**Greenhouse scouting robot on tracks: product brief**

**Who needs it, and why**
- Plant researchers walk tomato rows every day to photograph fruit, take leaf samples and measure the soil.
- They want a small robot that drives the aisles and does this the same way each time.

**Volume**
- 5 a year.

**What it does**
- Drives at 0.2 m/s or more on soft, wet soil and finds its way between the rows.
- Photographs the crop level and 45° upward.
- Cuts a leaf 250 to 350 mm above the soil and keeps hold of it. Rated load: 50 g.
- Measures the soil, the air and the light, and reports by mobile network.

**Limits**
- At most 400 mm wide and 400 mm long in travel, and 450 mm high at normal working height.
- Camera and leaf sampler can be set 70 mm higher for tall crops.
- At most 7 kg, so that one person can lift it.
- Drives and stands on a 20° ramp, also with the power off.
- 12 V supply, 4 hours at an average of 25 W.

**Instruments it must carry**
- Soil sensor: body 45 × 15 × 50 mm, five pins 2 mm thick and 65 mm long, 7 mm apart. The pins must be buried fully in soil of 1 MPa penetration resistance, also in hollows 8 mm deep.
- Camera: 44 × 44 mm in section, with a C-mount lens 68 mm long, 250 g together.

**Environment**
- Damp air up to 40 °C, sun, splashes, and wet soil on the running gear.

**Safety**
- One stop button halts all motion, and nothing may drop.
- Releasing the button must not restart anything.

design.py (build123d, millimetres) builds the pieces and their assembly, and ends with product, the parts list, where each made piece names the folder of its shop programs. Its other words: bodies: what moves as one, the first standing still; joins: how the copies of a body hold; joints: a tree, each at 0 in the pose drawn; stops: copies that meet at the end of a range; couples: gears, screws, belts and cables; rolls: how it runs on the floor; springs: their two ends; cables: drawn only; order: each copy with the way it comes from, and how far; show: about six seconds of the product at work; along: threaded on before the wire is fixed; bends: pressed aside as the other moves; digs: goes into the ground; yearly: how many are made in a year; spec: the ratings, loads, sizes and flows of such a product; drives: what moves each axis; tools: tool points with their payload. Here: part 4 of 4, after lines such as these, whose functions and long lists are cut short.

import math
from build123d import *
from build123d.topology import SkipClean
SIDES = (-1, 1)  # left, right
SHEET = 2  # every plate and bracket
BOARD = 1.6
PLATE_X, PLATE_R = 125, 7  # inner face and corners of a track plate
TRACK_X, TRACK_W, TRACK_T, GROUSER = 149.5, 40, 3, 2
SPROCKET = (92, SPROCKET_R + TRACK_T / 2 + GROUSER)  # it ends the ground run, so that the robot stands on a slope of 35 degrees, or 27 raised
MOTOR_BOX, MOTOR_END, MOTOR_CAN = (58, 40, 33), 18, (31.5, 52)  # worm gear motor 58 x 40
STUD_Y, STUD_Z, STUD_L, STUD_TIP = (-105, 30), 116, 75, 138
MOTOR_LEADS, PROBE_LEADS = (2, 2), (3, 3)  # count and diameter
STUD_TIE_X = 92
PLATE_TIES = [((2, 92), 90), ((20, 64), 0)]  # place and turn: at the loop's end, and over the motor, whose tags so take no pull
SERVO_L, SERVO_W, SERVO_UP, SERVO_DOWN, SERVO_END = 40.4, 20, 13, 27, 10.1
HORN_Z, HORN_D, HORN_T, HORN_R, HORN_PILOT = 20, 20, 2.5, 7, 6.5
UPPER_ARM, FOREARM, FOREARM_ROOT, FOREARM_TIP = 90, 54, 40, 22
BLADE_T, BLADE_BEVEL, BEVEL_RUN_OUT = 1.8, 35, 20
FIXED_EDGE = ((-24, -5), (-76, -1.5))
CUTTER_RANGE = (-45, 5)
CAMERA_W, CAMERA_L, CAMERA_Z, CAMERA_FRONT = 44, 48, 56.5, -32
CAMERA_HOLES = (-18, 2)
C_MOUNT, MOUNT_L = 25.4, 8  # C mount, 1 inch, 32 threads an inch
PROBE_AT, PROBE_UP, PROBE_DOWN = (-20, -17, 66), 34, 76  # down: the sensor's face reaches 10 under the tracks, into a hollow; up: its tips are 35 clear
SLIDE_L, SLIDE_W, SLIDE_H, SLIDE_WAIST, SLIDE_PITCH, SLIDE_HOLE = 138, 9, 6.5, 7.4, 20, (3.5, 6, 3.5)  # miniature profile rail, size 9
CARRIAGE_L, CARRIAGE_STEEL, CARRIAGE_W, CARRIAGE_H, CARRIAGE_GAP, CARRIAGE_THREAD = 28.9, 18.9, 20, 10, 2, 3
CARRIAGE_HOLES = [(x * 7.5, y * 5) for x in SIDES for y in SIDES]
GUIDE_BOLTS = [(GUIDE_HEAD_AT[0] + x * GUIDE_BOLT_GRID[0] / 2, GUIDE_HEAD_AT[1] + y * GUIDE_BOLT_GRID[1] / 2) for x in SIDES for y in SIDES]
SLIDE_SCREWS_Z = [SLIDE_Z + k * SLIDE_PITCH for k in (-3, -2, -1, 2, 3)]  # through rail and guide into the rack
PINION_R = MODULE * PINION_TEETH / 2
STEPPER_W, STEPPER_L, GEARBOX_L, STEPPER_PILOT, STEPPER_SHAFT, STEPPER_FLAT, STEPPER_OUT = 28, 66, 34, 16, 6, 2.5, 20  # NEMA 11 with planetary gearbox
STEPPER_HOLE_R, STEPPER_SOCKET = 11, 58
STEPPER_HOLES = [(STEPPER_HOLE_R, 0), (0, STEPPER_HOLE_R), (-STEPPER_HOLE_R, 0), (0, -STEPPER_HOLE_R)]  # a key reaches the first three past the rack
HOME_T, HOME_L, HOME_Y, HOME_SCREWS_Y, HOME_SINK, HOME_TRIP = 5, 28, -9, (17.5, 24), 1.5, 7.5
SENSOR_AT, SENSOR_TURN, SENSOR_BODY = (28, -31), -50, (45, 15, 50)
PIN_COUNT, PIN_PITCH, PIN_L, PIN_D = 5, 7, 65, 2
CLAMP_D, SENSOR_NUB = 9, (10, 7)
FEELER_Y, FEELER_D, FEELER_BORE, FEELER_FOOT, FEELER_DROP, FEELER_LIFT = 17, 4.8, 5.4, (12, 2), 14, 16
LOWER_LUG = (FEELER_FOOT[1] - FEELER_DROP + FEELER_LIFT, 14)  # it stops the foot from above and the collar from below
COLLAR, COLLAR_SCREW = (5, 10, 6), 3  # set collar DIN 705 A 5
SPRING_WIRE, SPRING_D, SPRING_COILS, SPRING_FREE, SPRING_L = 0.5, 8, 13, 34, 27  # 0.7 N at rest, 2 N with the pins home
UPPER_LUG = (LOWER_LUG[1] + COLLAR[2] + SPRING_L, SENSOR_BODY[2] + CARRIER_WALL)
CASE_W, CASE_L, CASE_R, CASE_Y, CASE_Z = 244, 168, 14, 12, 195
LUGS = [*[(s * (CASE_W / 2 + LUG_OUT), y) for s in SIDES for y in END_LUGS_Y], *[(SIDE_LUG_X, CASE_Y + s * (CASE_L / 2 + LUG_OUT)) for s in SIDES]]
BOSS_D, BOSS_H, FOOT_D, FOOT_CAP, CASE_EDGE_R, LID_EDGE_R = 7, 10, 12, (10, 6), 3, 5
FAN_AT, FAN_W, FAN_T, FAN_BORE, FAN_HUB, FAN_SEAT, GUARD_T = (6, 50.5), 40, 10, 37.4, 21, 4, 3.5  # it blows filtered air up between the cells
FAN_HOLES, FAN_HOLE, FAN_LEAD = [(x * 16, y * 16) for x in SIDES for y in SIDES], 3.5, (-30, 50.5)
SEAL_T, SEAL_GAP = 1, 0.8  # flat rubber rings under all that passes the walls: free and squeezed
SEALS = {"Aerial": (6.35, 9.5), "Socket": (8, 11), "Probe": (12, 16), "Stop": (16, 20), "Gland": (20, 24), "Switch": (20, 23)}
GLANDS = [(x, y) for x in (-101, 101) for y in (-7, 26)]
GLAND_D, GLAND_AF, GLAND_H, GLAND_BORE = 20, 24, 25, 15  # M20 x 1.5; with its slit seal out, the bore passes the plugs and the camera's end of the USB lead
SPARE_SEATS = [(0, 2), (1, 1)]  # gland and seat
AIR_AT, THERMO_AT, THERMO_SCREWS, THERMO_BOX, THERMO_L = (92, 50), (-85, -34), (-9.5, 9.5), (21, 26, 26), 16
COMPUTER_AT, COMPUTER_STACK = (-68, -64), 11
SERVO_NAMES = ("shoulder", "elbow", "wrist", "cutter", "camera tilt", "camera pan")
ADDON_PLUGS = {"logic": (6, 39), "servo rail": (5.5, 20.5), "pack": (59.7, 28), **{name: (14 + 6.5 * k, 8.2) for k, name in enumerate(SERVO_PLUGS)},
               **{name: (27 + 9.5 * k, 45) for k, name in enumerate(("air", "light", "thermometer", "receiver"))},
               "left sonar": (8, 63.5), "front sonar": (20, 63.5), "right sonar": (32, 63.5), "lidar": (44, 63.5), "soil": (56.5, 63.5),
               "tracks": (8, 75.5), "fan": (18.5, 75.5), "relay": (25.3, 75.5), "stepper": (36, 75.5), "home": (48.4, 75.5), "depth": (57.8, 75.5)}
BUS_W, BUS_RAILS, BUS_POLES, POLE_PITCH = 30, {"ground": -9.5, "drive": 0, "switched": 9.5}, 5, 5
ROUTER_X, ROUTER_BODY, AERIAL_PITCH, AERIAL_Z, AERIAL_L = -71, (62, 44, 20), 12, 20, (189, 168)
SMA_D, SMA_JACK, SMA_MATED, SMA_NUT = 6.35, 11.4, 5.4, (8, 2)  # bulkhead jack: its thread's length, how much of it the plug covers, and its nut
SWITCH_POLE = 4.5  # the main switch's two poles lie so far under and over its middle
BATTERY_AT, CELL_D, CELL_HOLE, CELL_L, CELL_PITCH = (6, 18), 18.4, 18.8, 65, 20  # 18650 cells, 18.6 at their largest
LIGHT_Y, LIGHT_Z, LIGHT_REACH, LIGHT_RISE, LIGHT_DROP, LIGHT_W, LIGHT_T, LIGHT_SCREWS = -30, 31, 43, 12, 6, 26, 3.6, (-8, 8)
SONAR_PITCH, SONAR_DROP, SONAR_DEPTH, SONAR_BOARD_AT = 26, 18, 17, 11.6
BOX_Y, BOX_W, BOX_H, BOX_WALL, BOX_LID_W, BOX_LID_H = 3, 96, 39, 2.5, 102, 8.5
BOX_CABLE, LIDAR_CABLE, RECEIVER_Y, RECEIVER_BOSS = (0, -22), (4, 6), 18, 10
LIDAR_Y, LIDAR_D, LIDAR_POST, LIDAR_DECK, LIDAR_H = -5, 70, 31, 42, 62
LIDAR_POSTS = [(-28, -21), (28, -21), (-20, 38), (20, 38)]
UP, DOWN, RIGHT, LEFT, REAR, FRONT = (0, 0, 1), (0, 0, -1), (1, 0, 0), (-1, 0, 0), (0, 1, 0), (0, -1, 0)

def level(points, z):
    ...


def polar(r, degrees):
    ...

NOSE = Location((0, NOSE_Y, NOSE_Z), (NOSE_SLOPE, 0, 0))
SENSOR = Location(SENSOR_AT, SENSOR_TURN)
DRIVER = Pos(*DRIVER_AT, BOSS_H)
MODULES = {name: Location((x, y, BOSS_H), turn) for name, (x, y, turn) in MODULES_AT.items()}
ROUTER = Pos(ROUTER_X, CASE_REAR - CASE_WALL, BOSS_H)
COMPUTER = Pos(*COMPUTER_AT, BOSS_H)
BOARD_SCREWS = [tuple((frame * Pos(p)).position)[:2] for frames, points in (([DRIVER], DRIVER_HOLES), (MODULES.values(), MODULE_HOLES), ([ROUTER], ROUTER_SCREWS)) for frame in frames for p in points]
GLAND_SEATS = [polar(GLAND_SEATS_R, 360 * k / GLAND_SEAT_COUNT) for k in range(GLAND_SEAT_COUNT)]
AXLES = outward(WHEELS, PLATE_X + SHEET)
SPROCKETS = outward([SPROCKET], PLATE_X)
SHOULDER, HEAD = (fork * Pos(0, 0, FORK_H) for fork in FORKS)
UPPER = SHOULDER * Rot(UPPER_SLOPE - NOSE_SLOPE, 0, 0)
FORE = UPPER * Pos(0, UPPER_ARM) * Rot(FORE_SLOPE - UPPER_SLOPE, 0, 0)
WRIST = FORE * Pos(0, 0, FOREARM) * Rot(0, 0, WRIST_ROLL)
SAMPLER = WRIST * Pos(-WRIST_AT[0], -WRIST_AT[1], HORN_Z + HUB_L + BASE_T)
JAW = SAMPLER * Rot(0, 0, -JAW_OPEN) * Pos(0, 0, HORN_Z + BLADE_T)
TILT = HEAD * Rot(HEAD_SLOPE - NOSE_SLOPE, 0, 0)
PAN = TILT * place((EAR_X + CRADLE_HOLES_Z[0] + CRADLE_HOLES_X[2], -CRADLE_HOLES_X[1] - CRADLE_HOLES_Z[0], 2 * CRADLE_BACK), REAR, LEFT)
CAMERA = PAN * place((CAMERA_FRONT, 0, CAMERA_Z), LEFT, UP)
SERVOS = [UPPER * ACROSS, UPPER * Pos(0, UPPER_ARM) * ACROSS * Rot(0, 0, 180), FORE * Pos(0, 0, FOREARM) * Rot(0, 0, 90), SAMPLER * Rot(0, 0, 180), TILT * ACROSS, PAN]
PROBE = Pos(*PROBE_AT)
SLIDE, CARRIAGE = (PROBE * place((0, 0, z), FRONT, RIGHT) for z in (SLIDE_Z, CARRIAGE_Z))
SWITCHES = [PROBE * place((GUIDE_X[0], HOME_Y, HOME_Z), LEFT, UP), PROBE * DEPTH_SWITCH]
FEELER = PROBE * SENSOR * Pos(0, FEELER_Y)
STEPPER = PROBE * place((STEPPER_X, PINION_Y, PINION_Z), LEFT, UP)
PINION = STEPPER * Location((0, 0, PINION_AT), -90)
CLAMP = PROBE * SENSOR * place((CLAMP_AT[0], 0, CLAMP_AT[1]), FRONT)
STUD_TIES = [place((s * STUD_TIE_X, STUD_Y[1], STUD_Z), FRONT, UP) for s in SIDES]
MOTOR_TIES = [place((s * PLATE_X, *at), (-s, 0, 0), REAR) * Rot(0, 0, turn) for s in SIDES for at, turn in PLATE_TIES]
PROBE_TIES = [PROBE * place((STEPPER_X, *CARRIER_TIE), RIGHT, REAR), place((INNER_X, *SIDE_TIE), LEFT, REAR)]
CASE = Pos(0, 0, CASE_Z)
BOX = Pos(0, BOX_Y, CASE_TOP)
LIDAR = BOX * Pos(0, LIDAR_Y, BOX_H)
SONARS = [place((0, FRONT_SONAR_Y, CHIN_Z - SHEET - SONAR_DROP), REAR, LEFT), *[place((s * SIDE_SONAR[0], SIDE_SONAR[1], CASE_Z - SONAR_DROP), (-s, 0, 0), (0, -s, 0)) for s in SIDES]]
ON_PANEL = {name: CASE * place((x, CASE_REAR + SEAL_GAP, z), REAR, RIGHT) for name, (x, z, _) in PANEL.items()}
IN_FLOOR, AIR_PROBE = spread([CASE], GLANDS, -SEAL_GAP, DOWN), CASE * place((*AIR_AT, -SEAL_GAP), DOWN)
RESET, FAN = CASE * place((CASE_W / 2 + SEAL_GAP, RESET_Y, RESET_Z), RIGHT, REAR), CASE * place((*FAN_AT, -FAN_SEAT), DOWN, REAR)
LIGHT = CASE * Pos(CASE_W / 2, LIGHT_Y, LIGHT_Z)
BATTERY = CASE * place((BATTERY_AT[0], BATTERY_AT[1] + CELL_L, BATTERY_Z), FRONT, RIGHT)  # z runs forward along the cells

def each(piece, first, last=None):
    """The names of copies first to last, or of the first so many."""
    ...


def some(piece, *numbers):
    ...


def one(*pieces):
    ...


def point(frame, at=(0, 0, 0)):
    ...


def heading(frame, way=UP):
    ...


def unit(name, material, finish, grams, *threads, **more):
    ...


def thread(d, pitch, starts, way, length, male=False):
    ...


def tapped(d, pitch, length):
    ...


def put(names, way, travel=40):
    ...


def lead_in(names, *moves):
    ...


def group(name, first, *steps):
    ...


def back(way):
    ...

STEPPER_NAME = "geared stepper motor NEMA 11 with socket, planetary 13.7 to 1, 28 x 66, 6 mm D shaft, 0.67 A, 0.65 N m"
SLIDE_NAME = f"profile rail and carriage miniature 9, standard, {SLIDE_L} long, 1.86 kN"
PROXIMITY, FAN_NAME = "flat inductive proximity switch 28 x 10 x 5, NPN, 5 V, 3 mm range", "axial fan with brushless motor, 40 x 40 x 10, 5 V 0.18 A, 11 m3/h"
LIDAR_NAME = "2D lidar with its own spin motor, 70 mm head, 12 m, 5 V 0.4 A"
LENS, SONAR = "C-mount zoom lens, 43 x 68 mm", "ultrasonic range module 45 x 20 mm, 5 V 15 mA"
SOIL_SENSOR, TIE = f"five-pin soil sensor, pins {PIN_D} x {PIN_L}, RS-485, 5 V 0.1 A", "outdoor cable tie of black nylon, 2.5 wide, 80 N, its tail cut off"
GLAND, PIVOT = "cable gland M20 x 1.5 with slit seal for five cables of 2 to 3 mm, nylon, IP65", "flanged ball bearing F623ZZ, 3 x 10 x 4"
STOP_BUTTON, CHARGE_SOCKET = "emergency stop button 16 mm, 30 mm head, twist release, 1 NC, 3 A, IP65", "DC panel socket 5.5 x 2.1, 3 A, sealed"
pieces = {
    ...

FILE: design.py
    "Pivot bearing inner": unit(PIVOT, "bearing steel", "steel", 0.4),
    "Camera": unit("industrial USB camera 44 x 44 mm, C mount, micro-B socket, 5 V 0.3 A", "aluminium", "#2c2f35 paint", 115, tapped(C_MOUNT, 0.794, MOUNT_L),
                   thread(3, 0.5, [(0, -CAMERA_W / 2, CAMERA_FRONT - x) for x in CAMERA_HOLES], REAR, 7)),
    "Lens": unit(LENS, "aluminium", "#18181b paint", 132, thread(C_MOUNT, 0.794, [(0, 0, 0)], DOWN, 4, True)),
    "Front glass": unit(LENS, "glass", "clear", 3),
    "Stepper": unit(STEPPER_NAME, "laminated steel", "black paint", 205, thread(3, 0.5, level(STEPPER_HOLES, 0), DOWN, 5)),
    "Stepper shaft": unit(STEPPER_NAME, "stainless steel 303", "ground steel", 8),
    "Probe rail": unit(SLIDE_NAME, "stainless steel 420", "ground steel", 52),
    "Probe carriage": unit(SLIDE_NAME, "stainless steel 420", "ground steel", 16, thread(3, 0.5, level(CARRIAGE_HOLES, CARRIAGE_H), DOWN, CARRIAGE_THREAD)),
    "Soil sensor": unit(SOIL_SENSOR, "epoxy resin", "black plastic", 55),
    "Soil pin": unit(SOIL_SENSOR, "stainless steel 316", "stainless steel", 1.9),
    "Feeler collar": unit("set collar DIN 705 A 5, 5 x 10 x 6, M3, magnetic stainless", "stainless steel 430", "stainless steel", 2.6, thread(COLLAR_SCREW, 0.5, [(COLLAR[0] / 2, 0, COLLAR[2] / 2)], RIGHT, (COLLAR[1] - COLLAR[0]) / 2)),
    "Home switch": unit(PROXIMITY, "ABS", "black plastic", 6),
    "Depth switch": unit(PROXIMITY, "ABS", "black plastic", 6),
    "Fan": unit(FAN_NAME, "pbt, glass-filled", "black plastic", 9.9),
    "Fan rotor": unit(FAN_NAME, "pbt, glass-filled", "dark grey plastic", 6.8),
    "Fan guard": unit("fan guard 40 x 40 with washable filter mat", "ABS", "black plastic", 3.5),
    "Gland": unit(GLAND, "PA6", "light grey plastic", 11, thread(GLAND_D, 1.5, [(0, 0, 0)], DOWN, 9, True)),
    "Gland nut": unit(GLAND + ": locknut", "PA6", "light grey plastic", 2, tapped(GLAND_D, 1.5, 5)),
    "Gland plug": unit("blanking pin 3 mm for a multi-hole gland", "PA6", "light grey plastic", 0.1),
    "Grommet": unit("rubber grommet for a 5 mm hole, 5 x 3, 1.5 mm panel", "rubber", "black rubber", 0.2, flexible=True),  # bedded in silicone with its cable
    **{f"{name} seal": unit(f"flat EPDM sealing washer {bore} x {outside} x {SEAL_T}", "rubber", "black rubber", 0.1) for name, (bore, outside) in SEALS.items()},
    "Sonar": unit(SONAR, "aluminium", "aluminium", 9),
    "Sonar gauze": unit(SONAR, "polyester mesh", "black plastic", 0.1),
    "Thermometer": unit("infrared thermometer probe 12 mm, I2C, 3.3 V", "aluminium", "aluminium", 5),
    "Air probe": unit("air temperature, humidity and pressure probe M12, I2C, 3.3 V", "PC", "white plastic", 8, thread(12, 1, [(0, 0, 0)], DOWN, 10, True)),
    "Light sensor": unit("solar radiation sensor with 32 mm diffuser dome, M12, I2C, 3.3 V", "PC", "#e6c3bd plastic", 14, thread(12, 1, [(0, 0, 0)], DOWN, 8, True)),
    "Panel nut": unit("panel nut M12 x 1", "brass", "nickel", 2, tapped(12, 1, 3)),
    "Stop button": unit(STOP_BUTTON, "PA6", "red plastic", 16, thread(16, 1, [(0, 0, 0)], DOWN, 10, True)),
    "Stop nut": unit("panel nut M16 x 1", "PA6", "grey plastic", 1.5, tapped(16, 1, 4)),
    "Reset button": unit("panel push button M12 x 1, momentary, 1 NO, flush, 2 A, IP65", "stainless steel 304", "stainless steel", 5.8, thread(12, 1, [(0, 0, 0)], DOWN, 12, True)),
    "Main switch": unit("round two-pole rocker switch, hole 20, on-off, 10 A, IP65", "PA6", "black plastic", 6),
    "Fuse holder": unit("panel fuse holder M12, IP65, with 5 x 20 fuse, 10 A slow", "bakelite", "black plastic", 7, thread(12, 1, [(0, 0, 0)], DOWN, 10, True)),
    "Charge socket": unit(CHARGE_SOCKET, "brass", "nickel", 4, thread(8, 1, [(0, 0, 0)], DOWN, 8, True)),
    "Socket nut": unit("panel nut M8 x 1", "brass", "nickel", 0.6, tapped(8, 1, 2)),
    "Router": unit("4G and wireless router module with three SMA bulkhead jacks, 5 V 0.5 A", "aluminium", "aluminium", 70,
                   thread(SMA_D, 0.706, [(k * AERIAL_PITCH, 0, AERIAL_Z - BOSS_H) for k in (-1, 0, 1)], REAR, SMA_JACK, True)),
    "Aerial nut": unit("SMA bulkhead nut 1/4-36, 8 across flats", "brass", "brass", 0.4, tapped(SMA_D, 0.706, SMA_NUT[1])),
    "Mobile aerial": unit("4G blade antenna 190 mm, SMA", "ABS", "#2a272c plastic", 18, thread(SMA_D, 0.706, [(0, 0, 0)], REAR, SMA_MATED)),
    "Wireless aerial": unit("2.4 GHz blade antenna 170 mm, SMA", "ABS", "#2a272c plastic", 16, thread(SMA_D, 0.706, [(0, 0, 0)], REAR, SMA_MATED)),
    "Computer": unit("single-board computer 85 x 56 mm with 40-pin header and heat sink, 5 V 1.2 A", "FR4", "green", 52),
    "Board standoff": unit("hexagon standoff M2.5 x 11, male-female, brass", "brass", "brass", 1.9, thread(2.5, 0.45, [(0, 0, COMPUTER_STACK)], DOWN, 7), thread(2.5, 0.45, [(0, 0, 0)], DOWN, 6, True)),
    "Motor driver": unit("dual H-bridge module with adjustable current limit, 12 V, 2 x 7 A", "FR4", "red", 28),
    "Stepper driver": unit("stepper driver module with step, direction and enable inputs and adjustable current limit, 12 V, 1 A", "FR4", "red", 9),
    "Distribution board": unit("power distribution board, three rails of five screw terminals to 2.5 mm2, 20 A", "FR4", "green", 20),
    "Logic converter": unit("step-down converter module, 12 V to 5 V, 5 A", "FR4", "blue", 15),
    "Servo converter": unit("step-down converter module, 12 V to 6.8 V, 10 A, 16 A peak", "FR4", "blue", 18),
    "Battery board": unit("battery management board 3S, 20 A, with charge pole, balancing, protection and thermistor", "FR4", "green", 9),
    "Relay": unit("relay module, coil 12 V 0.1 A with diode, main contact 20 A and holding contact", "FR4", "blue", 21),
    "Satellite receiver": unit("satellite receiver module with patch antenna, I2C, 3.3 V", "FR4", "blue", 14),
    "Cell": unit("lithium-ion cell 18650 in a steel can, 3.7 V 3.3 Ah, 10 A", "nickel-plated steel", "#3f7fbf plastic", 46),
    "End strip": unit("nickel-plated cell strip 8 x 0.2, for three cells", "nickel-plated steel", "nickel", 0.8),
    "Link strip": unit("nickel-plated cell strip 8 x 0.2, ladder for six cells", "nickel-plated steel", "nickel", 2.2),
    "Lidar base": unit(LIDAR_NAME, "ABS", "#1c1d22 plastic", 110, thread(3, 0.5, level(LIDAR_POSTS, 0), UP, 8)),
    "Lidar head": unit(LIDAR_NAME, "ABS", "#1c1d22 plastic", 60),
}

SIDE_NAMES = ("left", "right")
WHEEL_NAMES = [f"{side} {wheel} wheel" for side in SIDE_NAMES for wheel in ("front", "middle", "rear", "top", "nose")]


def pivot(k):
    return some("Pivot standoff", k) + some("Pivot bearing inner", k) + some("Pivot screw", k)


bodies = {
    "frame": one("Right side"),
    **{f"{side} sprocket": [f"{piece}-{k + 1}" for piece in ("Track motor shaft", "Coupling", "Coupling screw", "Inner disc", "Outer disc", "End washer", "End screw")]
       + each("Sprocket standoff", 3 * k + 1, 3 * k + 3) + each("Sprocket screw", 3 * k + 1, 3 * k + 3) + each("Sprocket screw", 3 * k + 7, 3 * k + 9) for k, side in enumerate(SIDE_NAMES)},
    **{name: [f"Wheel-{k}", f"Wheel bearing outer-{k}", f"Circlip-{k}"] for k, name in enumerate(WHEEL_NAMES, 1)},
    "upper arm": one("Upper arm") + each("Servo", 2) + each("Ear screw", 8) + each("Ear nut", 8) + pivot(1) + pivot(2),
    "forearm": ["Forearm-1", "Servo output-2", "Centre screw-2", "Pivot bearing outer-2", "Servo-3"] + each("Horn screw", 5, 8) + each("Ear screw", 9, 12) + each("Ear nut", 9, 12),
    "sampler": ["Servo output-3", "Centre screw-3", "Servo-4"] + one("Wrist hub", "Sampler base", "Blade shim", "Fixed blade", "Blade bar") + each("Hub screw", 3) + each("Cutter servo screw", 4) + each("Bar screw", 2),
    "jaw": ["Servo output-4"] + one("Jaw", "Moving blade", "Grip bar", "Leaf pad", "Jaw screw", "Ride screw", "Ride washer", "Wave washer", "Ride nut") + each("Grip screw", 2) + each("Jaw pin", 2),
    "camera mount": each("Cradle", 2) + each("Servo", 5, 6) + each("Ear screw", 13, 20) + each("Ear nut", 13, 20) + each("Cradle screw", 4) + each("Cradle nut", 4) + pivot(3),
    "camera": ["Servo output-6", "Centre screw-5"] + one("Camera bracket", "Camera", "Lens", "Front glass") + each("Horn screw", 13, 16) + each("Camera screw", 2),
    "pinion": one("Stepper shaft", "Pinion", "Pinion screw"),
    "probe": one("Probe carriage", "Probe carrier", "Stepper", "Soil sensor", "Clamp insert", "Clamp screw", "Depth switch", "Feeler spring", "Probe tie")
    + each("Carrier screw", 4) + each("Stepper screw", 3) + each("Soil pin", PIN_COUNT) + each("Home screw", 3, 4),
    "feeler": one("Feeler", "Feeler collar", "Collar screw"),
    "lidar head": one("Lidar head"),
    "fan rotor": one("Fan rotor"),
}

CLINCHED = {"Nose plate-1": some("Frame nut", 1, 2, 7, 8), "Cross plate-1": some("Frame nut", 3, 4, 9, 10), "Chin plate-1": some("Frame nut", 5, 6, 11, 12), "Deck plate-1": some("Frame nut", 13, 14),
            "Left side-1": some("Top nut", 1), "Right side-1": some("Top nut", 2), "Base fork-1": some("Fork nut", 1, 2), "Base fork-2": some("Fork nut", 3, 4), "Top plate-1": each("Guide nut", len(GUIDE_BOLTS))}
TIES = each("Stud tie", len(STUD_TIES)) + each("Motor tie", len(MOTOR_TIES)) + each("Probe tie", len(PROBE_TIES))

joins = [
    *[[f"Wheel bearing outer-{k}", f"Wheel-{k}", "press"] for k in range(1, len(AXLES) + 1)],
    *[[f"Circlip-{k}", f"Wheel-{k}", "snap"] for k in range(1, len(AXLES) + 1)],
    *[[f"Pivot bearing outer-{k}", fork, "press"] for k, fork in enumerate(("Base fork-1", "Forearm-1", "Base fork-2"), 1)],
    *[[f"Pivot standoff-{k}", channel, "press"] for k, channel in enumerate(("Upper arm-1", "Upper arm-1", "Cradle-1"), 1)],
    *[[nut, sheet, "press"] for sheet, nuts in CLINCHED.items() for nut in nuts],
    *[[insert, "Case-1", "press"] for insert in each("Lid insert", len(LUGS)) + each("Computer insert", 4) + each("Foot insert", 4)],  # knurled, and melted in hot
    ["Clamp insert-1", "Probe carrier-1", "press"],  # knurled, and melted in hot
    *[[f"Gland plug-{n}", f"Gland-{k + 1}", "press"] for n, (k, _) in enumerate(SPARE_SEATS, 1)],  # gripped by the seal as the cap is tightened
    ["Main switch-1", "Case-1", "snap"], ["Thermometer-1", "Thermometer holder-1", "glue"], ["Leaf pad-1", "Grip bar-1", "glue"],
    *[[tie, held, "tie"] for tie, held in zip(TIES, (*some("Stud", 2, 4), *some("Track plate", 1, 1, 2, 2), *one("Probe carrier", "Right side")))],
    *[[cell, frame, "glue"] for cell in each("Cell", 9) for frame in each("Cell frame", 2)],  # neutral silicone
    *[[f"Pack insulator-{k}", f"Link strip-{k}", "glue"] for k in (1, 2)],
    *[[strip, cell, "weld"] for strip, first, last in (("End strip-1", 1, 3), ("Link strip-2", 1, 6), ("Link strip-1", 4, 9), ("End strip-2", 7, 9)) for cell in each("Cell", first, last)],
]


def hinge(name, on, moves, frame, turn=None, way=UP):
    return {"name": name, "type": "hinge", "on": on, "moves": moves, "at": point(frame), "axis": heading(frame, way), **({"range": turn} if turn else {})}


joints = [
    *[hinge(f"{side} track", "frame", f"{side} sprocket", Pos(frame.position), way=RIGHT) for side, frame in zip(SIDE_NAMES, SPROCKETS)],
    *[hinge(name, "frame", name, Pos(point(frame, (0, 0, TRACK_X - PLATE_X - SHEET))), way=RIGHT) for name, frame in zip(WHEEL_NAMES, AXLES)],
    hinge("shoulder", "frame", "upper arm", SHOULDER, [-4, 176], RIGHT),
    {**hinge("elbow", "upper arm", "forearm", FORE, [-155, 25], RIGHT), "after": {"shoulder": 70}},  # it swings back once the arm has left the case
    hinge("wrist", "forearm", "sampler", WRIST * Pos(0, 0, HORN_Z), [-90, 90]),
    hinge("cutter", "sampler", "jaw", JAW * Pos(0, 0, -BLADE_T), list(CUTTER_RANGE)),
    hinge("camera tilt", "frame", "camera mount", HEAD, [0, 120], RIGHT),
    {**hinge("camera pan", "camera mount", "camera", PAN * Pos(0, 0, HORN_Z), [-50, 130], DOWN), "after": {"camera tilt": 120}},  # tilted fully forward, -45 looks 45 up at the row
    {"name": "probe", "type": "slide", "on": "frame", "moves": "probe", "at": point(CARRIAGE, (0, 0, SLIDE_H)), "axis": UP, "range": [-PROBE_DOWN, PROBE_UP]},
    hinge("probe pinion", "probe", "pinion", PINION, [math.degrees(-PROBE_UP / PINION_R), math.degrees(PROBE_DOWN / PINION_R)]),
    {"name": "feeler", "type": "slide", "on": "probe", "moves": "feeler", "at": point(FEELER, (0, 0, LOWER_LUG[1])), "axis": UP, "range": [0, FEELER_LIFT]},
    hinge("fan", "frame", "fan rotor", FAN * Pos(0, 0, FAN_T / 2)),
    hinge("lidar", "frame", "lidar head", LIDAR * Pos(0, 0, LIDAR_DECK)),
]

OUT, NOSE_UP, FORWARD, UPPER_FRONT = (LEFT, RIGHT), heading(NOSE), heading(FORE), heading(UPPER)
MOUNT_UP, MOUNT_FRONT = heading(TILT, REAR), heading(TILT)


def servo(k):
    return [f"Servo-{k}", f"Servo output-{k}"]


def clinched(sheet, *ways):
    """Presses a sheet's clinch nuts in, in equal shares from each way."""
    nuts = CLINCHED[sheet]
    share = len(nuts) // len(ways)
    return [{"put": [sheet]}, *[put(nuts[k * share:(k + 1) * share], way, 20) for k, way in enumerate(ways)]]


def pivot_bearing(k):
    """It is pressed in on the bench, with a support behind the leg."""
    return put(some("Pivot bearing outer", k) + some("Pivot bearing inner", k), LEFT, 15)


def pin_fork(k, horn_screws, centre):
    """Screws a fork's one leg to the horn, and the other to the pivot; only then are the servo's ear screws tightened."""
    return [put(horn_screws, RIGHT, 15), put(some("Centre screw", centre), RIGHT, 15), put(some("Pivot screw", k), LEFT, 20)]


def sonar_group(k):
    inward = heading(SONARS[k - 1])
    return group(f"sonar {k}", some("Sonar holder", k), put(some("Sonar", k) + each("Sonar gauze", 2 * k - 1, 2 * k), inward), put(each("Sonar screw", 2 * k - 1, 2 * k), inward))


def axle(k, out):
    """A wheel gets its bearing under the press, and goes on the plate with its bolt and spacers."""
    return [group(f"wheel {k}", some("Wheel", k), put(some("Wheel bearing outer", k) + some("Wheel bearing inner", k), out), put(some("Circlip", k), out),
                  put(some("Short spacer", k), out), put(some("Axle bolt", k), out, 60), put(some("Long spacer", k), back(out))),
            put([f"@wheel {k}"], out, 60)]


def studs(k):
    out = OUT[k - 1]
    return [put(each("Stud", 2 * k - 1, 2 * k), out, 100), lead_in(each("Stud nut", 2 * k - 1, 2 * k), (back(out), 10), (DOWN, 130)), put(each("Stud nut", 2 * k + 3, 2 * k + 4), out, 120)]


def track_unit(k):
    out = OUT[k - 1]
    return [
        group(f"sprocket {k}", some("Inner disc", k), put(each("Sprocket standoff", 3 * k - 2, 3 * k), out), put(each("Sprocket screw", 3 * k - 2, 3 * k), back(out)),
              put(some("Outer disc", k), out), put(each("Sprocket screw", 3 * k + 4, 3 * k + 6), out)),
        group(f"track unit {k}", some("Track plate", k), *[step for n in range(5 * k - 4, 5 * k + 1) for step in axle(n, out)],
              put(some("Tension washer", k), back(out)), put(each("Axle nut", 5 * k - 4, 5 * k), back(out)),
              put(some("Track motor", k) + some("Track motor shaft", k), back(out), 60), put(each("Motor washer", 4 * k - 3, 4 * k), out), put(each("Motor screw", 4 * k - 3, 4 * k), out),
              put(some("Coupling", k), out), put(some("Coupling screw", k), REAR), put([f"@sprocket {k}"], out, 60), put(some("End washer", k), out), put(some("End screw", k), out),
              {"put": some("Track", k), "in_place": "wound"}),  # laid open round the wheels and closed with its last pin
        put(each("Stud nut", 2 * k + 7, 2 * k + 8), out, 80), put(each("Slot washer", 2 * k - 1, 2 * k), out, 80),
        put([f"@track unit {k}"], out, 120), put(each("Stud washer", 2 * k - 1, 2 * k), out, 70), put(each("Stud nut", 2 * k + 11, 2 * k + 12), out, 70)]


order = [
    *clinched("Right side-1", DOWN),
    *[{"group": name, "steps": clinched(f"{name}-1", *ways)} for name, ways in (("Nose plate", (RIGHT, LEFT)), ("Cross plate", (RIGHT, LEFT)), ("Deck plate", (RIGHT,)), ("Left side", (DOWN,)))],
    put(["@Nose plate"], LEFT), put(["@Cross plate"], LEFT), put(each("Frame screw", 7, 10), RIGHT), put(["@Left side"], LEFT), put(each("Frame screw", 4), LEFT),
    put(["@Deck plate"], RIGHT), put(each("Frame screw", 13, 14), LEFT),
    *[{"group": f"fork {k}", "steps": [*clinched(f"Base fork-{k}", NOSE_UP), pivot_bearing(2 * k - 1)]} for k in (1, 2)],
    put(["@fork 1"], NOSE_UP), put(each("Fork screw", 2), back(NOSE_UP), 90),
    group("grip", one("Grip bar"), put(one("Leaf pad"), heading(JAW, FRONT))),
    group("shear", one("Moving blade"), put(one("Ride screw"), FORWARD), put(one("Fixed blade"), back(FORWARD)), *[put(one(piece), back(FORWARD)) for piece in ("Ride washer", "Wave washer", "Ride nut")],
          put(one("Jaw"), FORWARD), put(["@grip"], back(FORWARD)), put(each("Grip screw", 2), FORWARD)),
    group("forearm", one("Forearm"), pivot_bearing(2), put(servo(3), FORWARD), put(each("Ear screw", 9, 12), FORWARD), put(each("Ear nut", 9, 12), back(FORWARD), 80), put(some("Centre screw", 3), FORWARD),
          put(one("Wrist hub"), FORWARD), put(one("Sampler base"), FORWARD), put(each("Hub screw", 3), FORWARD, 60), put(servo(4), FORWARD, 60), put(each("Cutter servo screw", 4), FORWARD),
          put(one("Blade shim"), FORWARD), put(each("Jaw pin", 2), FORWARD), put(["@shear"], FORWARD), put(one("Jaw screw"), FORWARD), put(one("Blade bar"), FORWARD), put(each("Bar screw", 2), FORWARD)),
    group("arm", one("Upper arm"), put(each("Pivot standoff", 2), RIGHT), put(servo(1), RIGHT), put(servo(2), RIGHT), put(each("Ear screw", 8), RIGHT), lead_in(each("Ear nut", 8), (LEFT, 6), (UPPER_FRONT, 30)),
          put(["@forearm"], FORWARD, 60), *pin_fork(2, each("Horn screw", 5, 8), 2)),
    put(["@arm"], NOSE_UP, 80), *pin_fork(1, each("Horn screw", 4), 1),
    group("camera head", one("Cradle"), put(some("Pivot standoff", 3), RIGHT), put(some("Cradle", 2), MOUNT_FRONT), put(each("Cradle screw", 4), MOUNT_FRONT), put(each("Cradle nut", 4), back(MOUNT_FRONT)),
          put(servo(5), RIGHT, 60), put(each("Ear screw", 13, 16), RIGHT), lead_in(each("Ear nut", 13, 16), (LEFT, 6), (back(MOUNT_FRONT), 30)),
          put(servo(6), MOUNT_UP, 60), put(each("Ear screw", 17, 20), MOUNT_UP), lead_in(each("Ear nut", 17, 20), (back(MOUNT_UP), 6), (MOUNT_FRONT, 30)),
          put(one("Camera bracket"), MOUNT_UP), put(each("Horn screw", 13, 16), MOUNT_UP, 60), put(some("Centre screw", 5), MOUNT_UP, 60),
          put(one("Camera"), MOUNT_FRONT), put(each("Camera screw", 2), back(MOUNT_FRONT)), put(one("Lens", "Front glass"), RIGHT),
          put(["@fork 2"], back(NOSE_UP), 70), *pin_fork(3, each("Horn screw", 9, 12), 4)),
    lead_in(["@camera head"], (NOSE_UP, 2), (RIGHT, 120)), put(each("Fork screw", 3, 4), back(NOSE_UP), 90),
    sonar_group(1), {"group": "chin", "steps": [*clinched("Chin plate-1", RIGHT, LEFT), put(["@sonar 1"], DOWN), put(each("Holder screw", 2), UP)]},
    put(["@chin"], DOWN, 70), put(each("Frame screw", 5, 6), LEFT), put(each("Frame screw", 11, 12), RIGHT, 120), *studs(1), *studs(2),
    group("carrier", one("Probe carrier"), put(one("Clamp insert"), heading(CLAMP)), put(one("Stepper", "Stepper shaft"), RIGHT), put(each("Stepper screw", 3), LEFT), put(one("Pinion"), LEFT), put(one("Pinion screw"), REAR),
          *[put(one(piece), heading(FEELER, REAR)) for piece in ("Feeler collar", "Feeler spring")], put(one("Feeler"), DOWN, 80), put(one("Collar screw"), heading(FEELER, RIGHT)),
          put(one("Depth switch"), heading(FEELER, REAR)), put(each("Home screw", 3, 4), heading(FEELER, REAR))),
    {"group": "probe", "steps": [*clinched("Top plate-1", UP), put(one("Probe guide"), DOWN), put(each("Guide screw", 4), DOWN, 160),
                                 put(one("Rack"), REAR), put(one("Probe rail", "Probe carriage"), FRONT), put(each("Rail screw", len(SLIDE_SCREWS_Z)), FRONT),
                                 put(one("Home switch"), LEFT), put(each("Home screw", 2), LEFT), put(["@carrier"], RIGHT, 60), put(each("Carrier screw", 4), FRONT, 70),
                                 put(one("Soil sensor") + each("Soil pin", PIN_COUNT), DOWN, 70), put(one("Clamp screw"), heading(CLAMP))]},
    put(["@probe"], UP, 330), put(each("Top screw", 2), UP), put(one("Brace screw"), DOWN, 160),
    sonar_group(2), sonar_group(3), group("thermometer", one("Thermometer holder"), put(one("Thermometer"), DOWN)),
    group("battery", one("Cell frame"), put(each("Cell", 9), FRONT, 80), put(some("Cell frame", 2), FRONT), put(one("End strip", "Link strip"), REAR), put(some("End strip", 2) + some("Link strip", 2), FRONT),
          put(one("Pack insulator"), REAR), put(some("Pack insulator", 2), FRONT)),
    # The case is filled, wired and tested on the bench
    group("case", one("Case"), put(each("Lid insert", len(LUGS)), UP), put(each("Computer insert", 4), UP, 60), put(each("Foot insert", 4), DOWN),
          put(each("Gland seal", 4) + one("Probe seal"), DOWN), put(each("Gland", 4), DOWN), put(each("Gland nut", 4), UP, 60), put(each("Gland plug", 2), DOWN),
          put(some("Grommet", 1, 4), UP, 60), put(some("Grommet", 2), LEFT), put(one("Fan", "Fan rotor"), DOWN), put(one("Fan guard"), DOWN), put(each("Fan screw", 4), DOWN),
          put(["@sonar 2"], DOWN), put(["@sonar 3"], DOWN), put(["@thermometer"], DOWN), put(each("Screw seal", 6), UP, 70), put(each("Holder screw", 3, 8), UP, 70), put(one("Air probe"), DOWN), put(one("Panel nut"), UP, 60),
          put(one("Light arm"), RIGHT), put(each("Light screw", 2), RIGHT, 70), put(one("Light sensor"), UP), put(some("Panel nut", 2), DOWN, 70),
          lead_in(one("Router"), (FRONT, 13), (UP, 70)), put(each("Aerial seal", 3), REAR), put(each("Aerial nut", 3), REAR),
          put(one("Motor driver", "Stepper driver", "Distribution board", "Logic converter", "Servo converter", "Battery board", "Relay"), UP, 70), put(each("Board screw", len(BOARD_SCREWS)), UP, 70),
          put(one("Computer"), UP, 70), put(each("Board standoff", 4), UP, 70), put(one("Add-on board"), UP, 70), put(each("Add-on screw", 4), UP, 70),
          put(["@battery"], UP, 80), put(each("Battery screw", 4), UP, 80),
          put(one("Stop seal", "Switch seal", "Socket seal") + some("Probe seal", 2), REAR), put(one("Stop button", "Main switch", "Fuse holder", "Charge socket"), REAR, 60),
          lead_in(one("Stop nut"), (FRONT, 36), (UP, 70)), lead_in(some("Panel nut", 3), (FRONT, 30), (UP, 70)), lead_in(one("Socket nut"), (FRONT, 12), (UP, 70)),
          put(some("Probe seal", 3), RIGHT), put(one("Reset button"), RIGHT), lead_in(some("Panel nut", 4), (LEFT, 24), (UP, 50))),
    put(["@case"], UP, 200), put(each("Case bolt", 4), DOWN, 190),

    group("lidar", one("Junction lid"), put(some("Grommet", 3), UP), put(one("Lidar base", "Lidar head"), UP), put(each("Screw seal", 7, 10), DOWN, 60), put(each("Lidar screw", 4), DOWN, 60)),
    group("box", one("Junction box"), put(one("Box gasket"), DOWN), put(some("Box gasket", 2), UP), put(one("Satellite receiver"), UP), put(each("Receiver screw", 2), UP)),
    group("lid", one("Case lid"), put(["@box"], UP), put(["@lidar"], UP, 50), put(each("Box screw", 4), DOWN)),
    put(one("Gasket"), UP, 90), put(["@lid"], UP, 90), put(each("Lid screw", len(LUGS)), UP, 130),
    put(each("Mobile aerial", 2), REAR), put(one("Wireless aerial"), REAR),
    *track_unit(1), *track_unit(2),
    {"put": TIES, "in_place": "tied"},
]


def on(body, frame, *points):
    """Corners of a cable that move with a body."""
    return [(body, Vector(point(frame, p))) for p in points]


def bends(radius, corners):
    """Points and directions along straight runs with round bends. A bare corner lies on the frame."""
    corners = [c if len(tuple(c)) == 2 else ("frame", Vector(c)) for c in corners]
    runs = [b[1] - a[1] for a, b in zip(corners, corners[1:])]
    wanted = [0, *[radius * math.tan(math.radians(a.get_angle(b)) / 2) for a, b in zip(runs, runs[1:])], 0]
    room = [min(1, run.length / (wanted[k] + wanted[k + 1] or 1)) for k, run in enumerate(runs)]
    through = [(*corners[0], runs[0])]
    for k, (body, at) in enumerate(corners[1:-1], 1):
        reach = wanted[k] * min(room[k - 1], room[k])
        through += [(body, at + run.normalized() * s * reach, run) for s, run in zip(SIDES, runs[k - 1:])]
    through.append((*corners[-1], runs[-1]))
    return [[body, [round(v, 2) for v in at], [round(v, 4) for v in way.normalized()]] for k, (body, at, way) in enumerate(through) if k == 0 or (at - through[k - 1][1]).length > 0.5]


def over(name, start, end):
    """From start up to the height of its way, across, and down to end; both ends are listed from their terminal outward."""
    z, *via = WAYS[name]
    return [*start, (*start[-1][:2], z), *[(*p, z) for p in via], (*end[-1][:2], z), *end[::-1]]


def cable(d, finish, corners, *rest):
    return {"d": d, "finish": finish, "through": [p for part in (bends(4 * d, corners), *rest) for p in part]}


def plug(name):
    return [point(CASE * COMPUTER, (*ADDON_PLUGS[name], 2 * BOARD + COMPUTER_STACK))]


def terminal(module, end, pole):
    """end: -1 in, 1 out; pole: 1 plus, -1 minus, or 2, 0 and -2 on a terminal of three."""
    return [point(CASE * MODULES[module], (12 * end, pole * POLE_PITCH / 2, BOARD + 9))]


def bus(rail, k):
    return [point(CASE * MODULES["bus"], ((k - BUS_POLES // 2) * POLE_PITCH, BUS_RAILS[rail], BOARD + 9))]


def driver(x, y):
    return [point(CASE * DRIVER, (x, y, 11))]


def tag(name, x, depth, straight=10, y=0):
    return [point({**ON_PANEL, "reset": RESET}[name], (x, y, -depth - run)) for run in (0, straight)]


def usb(y, z):
    return [point(CASE * COMPUTER, (87 + run, y, BOARD + z)) for run in (0, 14)]


def gland(k, seat, drop=0):
    """Under one of the seats in a gland's seal."""
    x, y = GLAND_SEATS[seat]
    return (GLANDS[k][0] + x, GLANDS[k][1] + y, TRUNK_Z - drop)


def servo_exit(k, body, run):
    return on(body, SERVOS[k], (SERVO_END - 1.5, 0, 3 - SERVO_DOWN), (SERVO_END + run, 0, 3 - SERVO_DOWN))


def motor_lead(k, s):
    """From the upper (s = 1) or lower tag over the can to the plate's two ties, through the slack loop to the stud's tie, and under its seat in the gland."""
    side, d, end = SIDES[k], MOTOR_LEADS[1], MOTOR_END - MOTOR_BOX[0] - MOTOR_CAN[1] + 2.5
    ((_, high), _), ((rear, _), _) = PLATE_TIES
    plate, stud, y, pair = PLATE_X - d / 2, STUD_Y[1] - 4 - d / 2, SPROCKET[0] + end, s * d / 2
    tag, z = PLATE_X - (MOTOR_BOX[2] + MOTOR_CAN[0]) / 2 - 3, SPROCKET[1] + 4 * s
    run = [(tag, y, z), (tag - 8 + 1.5 * s, y, z), (tag - 8 + 1.5 * s, y + 4, 53 - pair), (plate - 16, rear - pair, 53 - pair), (plate, rear - pair, 53 - pair), (plate, rear - pair, high - pair),
           (plate, -9 + pair, high - pair), (plate - 4, -9 + pair, MOTOR_LOOP_Z + 1.5 * s), (STUD_TIE_X + 12 + 1.5 * s, stud, MOTOR_LOOP_Z + 1.5 * s), (STUD_TIE_X + 12 + 1.5 * s, stud, STUD_Z + pair),
           (STUD_TIE_X - 10 + pair, stud, STUD_Z + pair), (STUD_TIE_X - 10 + pair, stud - 2, 134 - pair)]
    return [*[(side * x, y, z) for x, y, z in run], gland(2 * k + 1, 3 + (s == side), 14 + pair)]


def probe_lead(name, d, start, outside, across, end):
    """In through the right side's window to its tie, through the slack loop, and up the carrier's lug. across: its place in the ties."""
    moving, fixed = (Vector(point(tie, (across * PROBE_LEADS[1], 0, d / 2))) for tie in PROBE_TIES)
    (over_moving, under_moving), (over_fixed, under_fixed) = ([at + Vector(0, 0, z) for z in (14, -4)] for at in (moving, fixed))
    middle, way = (moving + fixed) / 2, Vector(moving.X - fixed.X, moving.Y - fixed.Y).normalized()
    loop = [["frame", [middle.X, middle.Y, PROBE_LOOP_Z], [round(v, 4) for v in way]]]
    return cable(d, DARK, [*over(name, start, outside), over_fixed, under_fixed], loop, bends(4 * d, on("probe", Pos(), under_moving, over_moving, *end[::-1])))


def sonar_socket(k):
    return [point(SONARS[k], (0, -6.5, SONAR_DEPTH + run)) for run in (0, 11)]


def switch_lead(k, straight=16):
    return [point(SWITCHES[k], (0, HOME_L + run, HOME_T / 2)) for run in (0, straight)]


def sleeve(shift):
    """The spiral wrap from the deck to the forearm; shift sets the leads in it side by side."""
    return bends(48, [(body, Vector(at) + Vector(0, shift, 0)) for body, at in SLEEVE])


def sleeve_seam(body):
    """The edge of the spiral wrap's strip, along the stretch that moves with one body."""
    points = [p for p in sleeve(0) if p[0] == body]
    path = Edge.make_spline([p[1] for p in points], [p[2] for p in points])
    count, seam = round(4 * path.length / SLEEVE_PITCH), []
    for k in range(count + 1):
        frame, (x, y) = path.location_at(k / count, frame_method=FrameMethod.CORRECTED), polar(SLEEVE_D / 2, 90 * k)
        seam.append([body, point(frame, (x, y, 0)), heading(frame, Vector(-y, x, SLEEVE_PITCH / 2 / math.pi).normalized())])
    return seam


def in_sleeve(shift, corners, onward):
    (_, start, inward), *inside, (body, end, out) = sleeve(shift)
    mouth = [Vector(start) - Vector(inward) * (12 - 2 * shift), start]
    return cable(2, LEAD, corners + mouth, inside, bends(8, [(body, Vector(end)), (body, Vector(end) + Vector(out) * 12), *onward]))


RED, DARK, LEAD, BLUE = "red rubber", "black rubber", "#e07a1e rubber", "#1f4fc8 rubber"
TRUNK_Z = 159  # under the glands and through the frame's windows
MOTOR_LOOP_Z, PROBE_LOOP_Z = 62, 68  # the lowest points of the slack loops, which hang between their ties
SLEEVE_D, SLEEVE_PITCH = 10, 14
SLEEVE = [("frame", (-38, -77, 165)), ("frame", (-76, -104, 149)), ("upper arm", (-109, -134, 167)), ("upper arm", (-114, -162, 214)), ("forearm", (-85, -190, 267)), ("forearm", (-64, -170, 289))]
COIL = [["camera mount", [36 + x, -104 + k, 213 + z], [-z, 0.6, x]] for k in range(9) for x, z in [[round(v, 2) for v in polar(10.5, 180 + 90 * k)]]]  # slack for the camera's tilt and pan
PACK_PLUS, PACK_MINUS = ([point(BATTERY, (x, y * CELL_PITCH, z)) for x in (28, run)] for y, z, run in ((1, CELL_L + 1.5, 38), (-1, -1.5, 46)))
FUSE_SIDE = [point(ON_PANEL["fuse"], (0, -5.5, -20))]
PACK_OUT, PACK_RETURN, CHARGE_RETURN = (terminal("bms", -1, pole) for pole in (2, 0, -2))
COIL_PLUS, HOLDING_CONTACT, COIL_MINUS = (terminal("relay", -1, pole) for pole in (2, 0, -2))
CONTACT_IN, CONTACT_OUT = terminal("relay", 1, 1), terminal("relay", 1, -1)
STOP_IN, STOP_OUT, STOP_SIDE = tag("stop", -3, 36, 5), tag("stop", 3, 36, 12), [point(ON_PANEL["stop"], (3, -1.4, -32))]
WAYS = {  # in the case: each wire's height and the corners that it turns
    "pack plus": (231, (59, -18)), "pack minus": (240, (51, -35)), "front tap": (221, (50, -33)), "rear tap": (221, (52, -27)), "fuse": (241,), "switch": (241,),
    "charge plus": (237, (-25, 87), (36, 86)), "charge minus": (239, (-29, 6)), "switched": (235,), "ground": (224,), "contact": (224,), "drive": (248,), "stop": (231, (89, 49)),
    "hold": (225, (85, 47)), "reset": (239,), "coil": (223,), "relay": (234, (18, -6)), "pack": (257, (50, 10)), "holding": (231, (60.8, 4.5), (61, 66)), "logic plus": (246, (20, -6)), "logic minus": (231, (-30, -64)), "servo plus": (231, (6, -11), (-26, -4)),
    "servo minus": (250, (-23, 13)), "stepper plus": (225,), "stepper minus": (223,), "tracks plus": (234,), "tracks minus": (231,), "5 V plus": (235,), "5 V minus": (235,),
    "6.8 V plus": (235, (-60, -24)), "6.8 V minus": (235, (-43, -4)), "tracks": (240, (33, -56)), "stepper": (239,), "router": (240, (-23, -11)), "fan": (237,), "left motor 1": (252, (-14, -18)),
    "left motor 2": (254,), "right motor 1": (245,), "right motor 2": (241,), "stepper motor": (228,), "soil": (244, (77, 11)), "home": (243,), "depth": (244, (48, 14)), "left sonar": (239,),
    "right sonar": (253,), "front sonar": (239,), "air": (247, (43, 14)), "thermometer": (238, (-34, -11)), "light": (249, (86, -31)), "shoulder": (237, (-74, -50)), "elbow": (237, (65, 8)),
    "camera tilt": (246,), "camera pan": (235, (21, -10)), "lidar": (240,), "receiver": (236,), "wrist": (241,), "cutter": (244,), "camera": (243, (82, -12)),
}

# Rails. Pack: 3 x 3 cells, 11.1 V, 9.9 Ah, through the battery board (20 A), the fuse (10 A slow) and the main switch; 1.5 mm2 wire, branches 0.5 mm2.
#   The distribution board gives each wire of ground, switched supply and drive rail a terminal of its own. The charge socket (12.6 V, 3 A) lies between fuse and switch.
#   Drive rail, 11.1 V, 10 A: from the relay (20 A). It feeds the motor driver, the stepper driver and the servo converter.
#   Servo rail, 6.8 V, 10 A (16 A peak): from the servo converter to the add-on board's XT30 plug (15 A, 30 A peak). It feeds wrist, cutter and pan, through an 8 A diode the holding rail, and through a 5 V, 1 A converter on that board the lidar.
#   Holding rail, 6.4 V, 7.5 A: shoulder, elbow and tilt. With the drives cut it keeps 6.1 V, 2 A from a converter on the add-on board; the three need 1.5 A at the most to stand still.
#   Pack lead, 11.1 V: from the battery board, ahead of the main fuse, through the main switch's second pole to the add-on board, whose ground is its return. Its own 2 A fuse is soldered in and sleeved at the battery board.
#   It feeds that converter and, through a regulator, the servo timer, so that a blown main fuse drops nothing. The computer reads the pack's voltage on it:
#   at 10.5 V it warns by radio, raises the probe and turns home; at 9.6 V it raises the probe, folds the arm and shuts down, before the battery board cuts off.
#   Logic rail, 5 V, 5 A: from the logic converter to the add-on board's VH plug; it feeds the computer, and through it router and camera; sensors and fan lie behind a 1.5 A resettable fuse.
#   Sensor rail, 3.3 V, 0.1 A: from the add-on board's regulator.
# Stop. The relay's coil runs through the stop button, then the reset button or the relay's own holding contact, then a transistor on the add-on board that the computer turns on.
#   So the drive rail is dead at switch-on and while the computer starts, and stays dead when the stop button is released, until reset is pressed; no servo has a pulse before the first reset.
#   When the servo rail drops, tracks, probe, wrist, cutter, pan and lidar are dead, and a bus repeater cuts the servo timer off from the computer: shoulder, elbow and tilt get their last pulses and stay where they are.
#   The computer reads that rail too, and clears its commands before it allows a reset. It then starts each servo from its measured position, slowly, homes the probe, and drives only once the lidar turns again.
# Loads. Track motors (1.2 A, limited to 2.4 A): motor driver, one bridge and two wires each; the lidar and the add-on board's gyro give speed and heading, and nothing is steered by a compass.
#   Stepper: stepper driver, limited to 0.32 A, one four-core cable; without current its detent holds the probe up through the gearbox.
#   Shoulder, elbow, wrist, cutter, tilt and pan servos (0.85 A rated, 2.5 A stalled): keyed plugs of those names, one four-core lead each, the fourth core from the servo's potentiometer.
#   A servo that lags its command for half a second is commanded to where it stands; behind that, each has a resettable fuse that holds 1.1 A and trips at 2.2 A.
#   Lidar (serial), soil sensor (RS-485), home and depth switches, three sonars, fan, and on I2C the air probe, light sensor, thermometer and satellite receiver:
#   plugs of those names on the add-on board, one cable each. Camera and router: the computer's USB sockets.
#   The probe goes down until the feeler opens the depth switch, and 12 further. If hard ground stalls it first, the steps back to the home switch give the depth, and the reading is kept with it.
# Heat. 12 W and 11 W of sun leave by 4 m3/h of air and 0.14 m2 of wall, at 11 K over the air; the cells lie in the incoming air.
# Slack: each track motor's leads have a loop of 130 between two ties for the body's 82 of height, and hang 60 above the soil; the probe's leads have one as long for its stroke, behind the stepper and away from the rack.
#   The leads of lidar and receiver pull out of the junction box as the lid is lifted.
WIRES = [("pack plus", 2.5, RED, PACK_PLUS, terminal("bms", 1, 1)), ("pack minus", 2.5, DARK, [*PACK_MINUS, (52, 62, 212), (48, 38, 215)], terminal("bms", 1, -1)),
         *[(name, 1.2, "yellow rubber", [point(BATTERY, (x, y, z)) for x in (28, 34)], [point(CASE * MODULES["bms"], (x, 7, BOARD + 7))])
           for name, x, y, z in (("front tap", 2, 0, CELL_L + 0.8), ("rear tap", -2, 0, -0.8))],
         ("fuse", 2.5, RED, PACK_OUT, tag("fuse", 0, 30)), ("switch", 2.5, RED, FUSE_SIDE, tag("switch", -3.5, 22, y=SWITCH_POLE)),
         ("holding", 1.6, RED, PACK_OUT, tag("switch", -3.5, 22, 4, -SWITCH_POLE)),
         ("charge plus", 1.6, RED, tag("charge", -1.2, 13), FUSE_SIDE), ("charge minus", 1.6, DARK, tag("charge", 1.2, 13), CHARGE_RETURN),
         ("switched", 2.5, RED, tag("switch", 3.5, 22, y=SWITCH_POLE), bus("switched", 1)), ("ground", 2.5, DARK, PACK_RETURN, bus("ground", 3)),
         ("contact", 2.5, RED, bus("switched", 0), CONTACT_IN), ("drive", 2.5, RED, CONTACT_OUT, bus("drive", 3)),
         ("stop", 1.2, RED, bus("switched", 4), STOP_IN), ("hold", 1.2, RED, STOP_OUT, HOLDING_CONTACT), ("reset", 1.2, RED, STOP_SIDE, tag("reset", 2.5, 23)),
         ("coil", 1.2, RED, tag("reset", -2.5, 23), COIL_PLUS), ("relay", 1.2, DARK, COIL_MINUS, plug("relay")),
         ("pack", 1.6, RED, tag("switch", 3.5, 22, 4, -SWITCH_POLE), plug("pack")), ("logic plus", 1.6, RED, bus("switched", 2), terminal("logic", -1, 1)), ("logic minus", 1.6, DARK, bus("ground", 1), terminal("logic", -1, -1)),
         ("servo plus", 2.5, RED, bus("drive", 0), terminal("servo", -1, 1)), ("servo minus", 2.5, DARK, bus("ground", 0), terminal("servo", -1, -1)),
         ("stepper plus", 1.6, RED, bus("drive", 2), terminal("stepper", -1, 1)), ("stepper minus", 1.6, DARK, bus("ground", 2), terminal("stepper", -1, -1)),
         ("tracks plus", 2.5, RED, bus("drive", 4), driver(-9, -17)), ("tracks minus", 2.5, DARK, bus("ground", 4), driver(-2, -17)),
         *[(f"{rail} {name}", d, colour, terminal(module, 1, pole), [(x, y + 2.2 * pole, top) for x, y, top in plug(socket)])
           for rail, d, module, socket in (("5 V", 1.6, "logic", "logic"), ("6.8 V", 2.5, "servo", "servo rail")) for name, pole, colour in (("plus", 1, RED), ("minus", -1, DARK))],
         ("tracks", 2.5, "grey rubber", plug("tracks"), driver(8.5, -17.5)), ("stepper", 2.5, "grey rubber", plug("stepper"), [point(CASE * MODULES["stepper"], (0, 7, BOARD + 7))]),
         ("router", 3, DARK, usb(27, 12), [point(CASE * ROUTER, (0, 10.5 - ROUTER_BODY[1], ROUTER_BODY[2] - 8))]),
         ("fan", 2, DARK, plug("fan"), [point(FAN, (0, -FAN_W / 2, FAN_T / 2)), (*FAN_LEAD, CASE_Z - FAN_SEAT - FAN_T / 2)]),
         *[(f"{SIDE_NAMES[k]} motor {seat - 2}", 2, DARK, driver(17 * side, 2.5 * s - 3), motor_lead(k, s)) for k, side in enumerate(SIDES) for s, seat in zip(SIDES, (3, 4))],
         ("home", 2.5, DARK, plug("home"), [*switch_lead(0), (-50, 26, 161), gland(1, 0, 0)]),
         ("left sonar", 2.5, DARK, plug("left sonar"), [*sonar_socket(1), (-90, 56, 150), gland(1, 2, 9)]),
         ("right sonar", 2.5, DARK, plug("right sonar"), [*sonar_socket(2), (90, 60, 152), gland(3, 1, 3)]),
         ("front sonar", 2.5, DARK, plug("front sonar"), [*sonar_socket(0), (-60, -78, 100), (-60, -30, 125), (-60, 4, 151), gland(0, 1, 8)]),
         ("air", 2.5, DARK, plug("air"), [point(AIR_PROBE, (0, 0, -10))]),
         ("thermometer", 3, DARK, plug("thermometer"), [point(CASE, (*THERMO_AT, THERMO_L - THERMO_BOX[2]))]),
         ("light", 3, DARK, plug("light"), [point(LIGHT, p) for p in ((LIGHT_REACH, 0, LIGHT_RISE - 8), (LIGHT_REACH, 0, -14), (24, 0, -14), (12, 0, 0), (-17, 0, 0))]),
         ("shoulder", 2, LEAD, plug("shoulder"), [*servo_exit(0, "upper arm", 13), ("upper arm", Vector(-20, -124, 151)), (-20, -104, 145), (-20, -76, 162), (-24, -58, 173), (-54, -30, 170), (-58, -2, 164), gland(0, 0, -3)]),
         ("elbow", 2, LEAD, plug("elbow"), [*servo_exit(1, "upper arm", 12), *on("upper arm", UPPER, (-17.5, UPPER_ARM + 22, -21), (-17.5, 65, -21), (26, 55, -21), (32, 44, -4)),
                                            (33, -104, 184), (35, -76, 170), (82, -52, 166), gland(2, 2, -3)]),
         ("camera tilt", 2, LEAD, plug("camera tilt"), [*servo_exit(4, "camera mount", 12), ("camera mount", Vector(66, -126, 147)), (68, -104, 141), (66, -74, 163), (98, -60, 159), gland(2, 4, 1)]),
         ("camera pan", 2, LEAD, plug("camera pan"), [*servo_exit(5, "camera mount", 18), ("camera mount", Vector(28, -134, 174)), (26, -96, 176), (38, -70, 164), (86, -52, 162), gland(2, 3, -1)])]
cables = [
    *[cable(d, colour, over(name, start, end)) for name, d, colour, start, end in WIRES],
    probe_lead("soil", 3, plug("soil"), [(84, 53, 122), (88, 40, 128), (90, 0, 134), gland(2, 0, 20)], -1,
               [point(PROBE * SENSOR, (0, 0, SENSOR_BODY[2] + SENSOR_NUB[1])), (8, -48, 146), (-1, -14, 146), (-1, 22, 146)]),
    probe_lead("depth", 2.5, plug("depth"), [(86, 56, 124), (104, 44, 134), gland(3, 0, 18)], 0, [*switch_lead(1, 10), (2.5, -8, 146), (2.5, 25, 146)]),
    probe_lead("stepper motor", 3, terminal("stepper", 1, 0), [(84, 59, 130), (90, 44, 140), gland(3, 2, 10)], 1,
               [*[point(STEPPER, (0, STEPPER_W / 2 + run, -STEPPER_SOCKET)) for run in (5, 17)], (12, 39, 136)]),
    cable(3, DARK, [*over("lidar", plug("lidar"), [point(BOX, (BOX_CABLE[0] - 2, BOX_CABLE[1], 20))]), *[point(BOX, p) for p in ((-34, BOX_CABLE[1], 20), (-34, 30, 23), (LIDAR_CABLE[0], 30, 23))],
                    *[point(BOX, (LIDAR_CABLE[0] + x, LIDAR_CABLE[1], z)) for x, z in ((0, 23), (0, 45), (2, 52), (-3, 61), (-3, BOX_H + LIDAR_POST - 2))]]),
    cable(2, DARK, [*over("receiver", plug("receiver"), [point(BOX, (BOX_CABLE[0] + 2, BOX_CABLE[1], 28))]),
                    *[point(BOX, p) for p in ((34, BOX_CABLE[1], 28), (34, 33, 28), (12, 33, 28), (12, RECEIVER_Y, 28), (12, RECEIVER_Y, RECEIVER_BOSS + BOARD + 5))]]),
    in_sleeve(1.5, over("wrist", plug("wrist"), [(-60, -6, 161), gland(0, 4, 1)]), [("forearm", Vector(-44, -148, 306)), *servo_exit(2, "forearm", 15)[::-1]]),
    in_sleeve(-1.5, over("cutter", plug("cutter"), [(-60, -9, 155), gland(0, 3, 5)]), on("sampler", SAMPLER, (-36, 24, -24), (-43, 4, -22), (-36, -12, -24), (-21, -12, -24), (-14, 0, -24), (1.5 - SERVO_END, 0, 3 - SERVO_DOWN))),
    cable(3, BLUE, [*on("camera", CAMERA, (5, 0, 2 - CAMERA_L), (5, 0, -68)), ("camera mount", Vector(25.5, -105, 226))], COIL,
          bends(12, [(25.5, -95, 198), (22, -92, 176), (38, -68, 157), (104, -48, 155), *over("camera", usb(9, 12), [gland(2, 1, 5)])[::-1]])),
    {"d": SLEEVE_D, "finish": "#d9d0c8 plastic", "through": sleeve(0)},
    *[{"d": 0.8, "finish": "#f2eee6 plastic", "through": sleeve_seam(body)} for body in dict(SLEEVE)],
]

SERVO_DRIVE = {"rated": 0.67, "peak": 2, "speed": 375}
product = {
    "name": "Tracked greenhouse scouting robot",
    "yearly": 5,
    "pieces": pieces,
    "bodies": bodies,
    "joins": joins,
    "joints": joints,
    "stops": [*[{"joint": "probe", "at": at, "between": one("Probe carriage", "Probe guide")} for at in (-PROBE_DOWN, PROBE_UP)],
              *[{"joint": "feeler", "at": at, "between": one(piece, "Probe carrier")} for at, piece in ((0, "Feeler collar"), (FEELER_LIFT, "Feeler"))]],
    "springs": [{"copy": "Feeler spring-1", "from": ["feeler", point(FEELER, (0, 0, UPPER_LUG[0] - SPRING_L))], "to": ["probe", point(FEELER, (0, 0, UPPER_LUG[0]))]}],
    "couples": [{"follows": "probe", "drive": "probe pinion", "ratio": -math.radians(PINION_R), "between": one("Rack", "Pinion")},
                *[{"follows": name, "drive": f"{SIDE_NAMES[k // 5]} track", "between": [f"Wheel-{k + 1}", f"{('Outer', 'Inner')[k % 2]} disc-{k // 5 + 1}"], "belt": f"Track-{k // 5 + 1}"} for k, name in enumerate(WHEEL_NAMES)]],
    "drives": [*[{"joint": f"{side} track", "by": [f"Track motor-{k}", f"Track motor shaft-{k}"], "rated": 0.65, "peak": 1.3, "speed": 480} for k, side in enumerate(SIDE_NAMES, 1)],
               *[{"joint": name, "by": servo(k), **SERVO_DRIVE} for k, name in enumerate(SERVO_NAMES, 1)],
               {"joint": "probe pinion", "by": one("Stepper", "Stepper shaft"), "rated": 0.28, "peak": 0.31, "speed": 180},  # with its own weight the probe pushes 37 to 40 N; pins and feeler need 36 N in soil of 1 MPa, and the nose would lift at 43 N
               {"joint": "fan", "by": one("Fan", "Fan rotor"), "rated": 0.0004, "peak": 0.001, "speed": 36000},
               {"joint": "lidar", "by": one("Lidar base", "Lidar head"), "rated": 0.005, "peak": 0.015, "speed": 1980}],
    "tools": [{"on": "Fixed blade-1", "at": point(SAMPLER, (*FIXED_EDGE[1], HORN_Z)), "payload_kg": 0.05}],
    "rolls": {"along": FRONT, "wheels": [["left middle wheel", "Wheel-2"], ["right middle wheel", "Wheel-7"]], "driven_by": "left middle wheel"},
    "bends": [one("Leaf pad", "Sampler base")],
    "digs": each("Soil pin", PIN_COUNT) + one("Soil sensor", "Probe carrier", "Feeler"),  # the last three follow the soil into a hollow
    "cables": cables,
    "order": order,
    "show": [{"move": {"probe pinion": -160, "camera tilt": 60, "lidar": 360}, "seconds": 0.9},
             {"move": {"probe pinion": -220, "left track": 360, "right track": 360, "camera tilt": 120, "lidar": 1080}, "seconds": 1},
             {"move": {"shoulder": 55, "elbow": -75, "wrist": -70, "cutter": -40, "camera pan": -45, "lidar": 1800}, "seconds": 1.1},
             {"move": {"cutter": 5, "lidar": 2000}, "seconds": 0.4},
             {"move": {"shoulder": 0, "elbow": 0, "wrist": 0, "camera pan": 0, "probe pinion": -80, "lidar": 2520}, "seconds": 1.2},
             {"move": {"probe pinion": 350, "camera tilt": 0, "lidar": 3960}, "seconds": 2.4},
             {"move": {"probe pinion": 444, "feeler": FEELER_DROP, "lidar": 4320}, "seconds": 0.6}],
    "spec": {"grams": 5000,
             "size": [None, None, 404], "volts": 12, "watts": 25, "run_hours": 4},
}
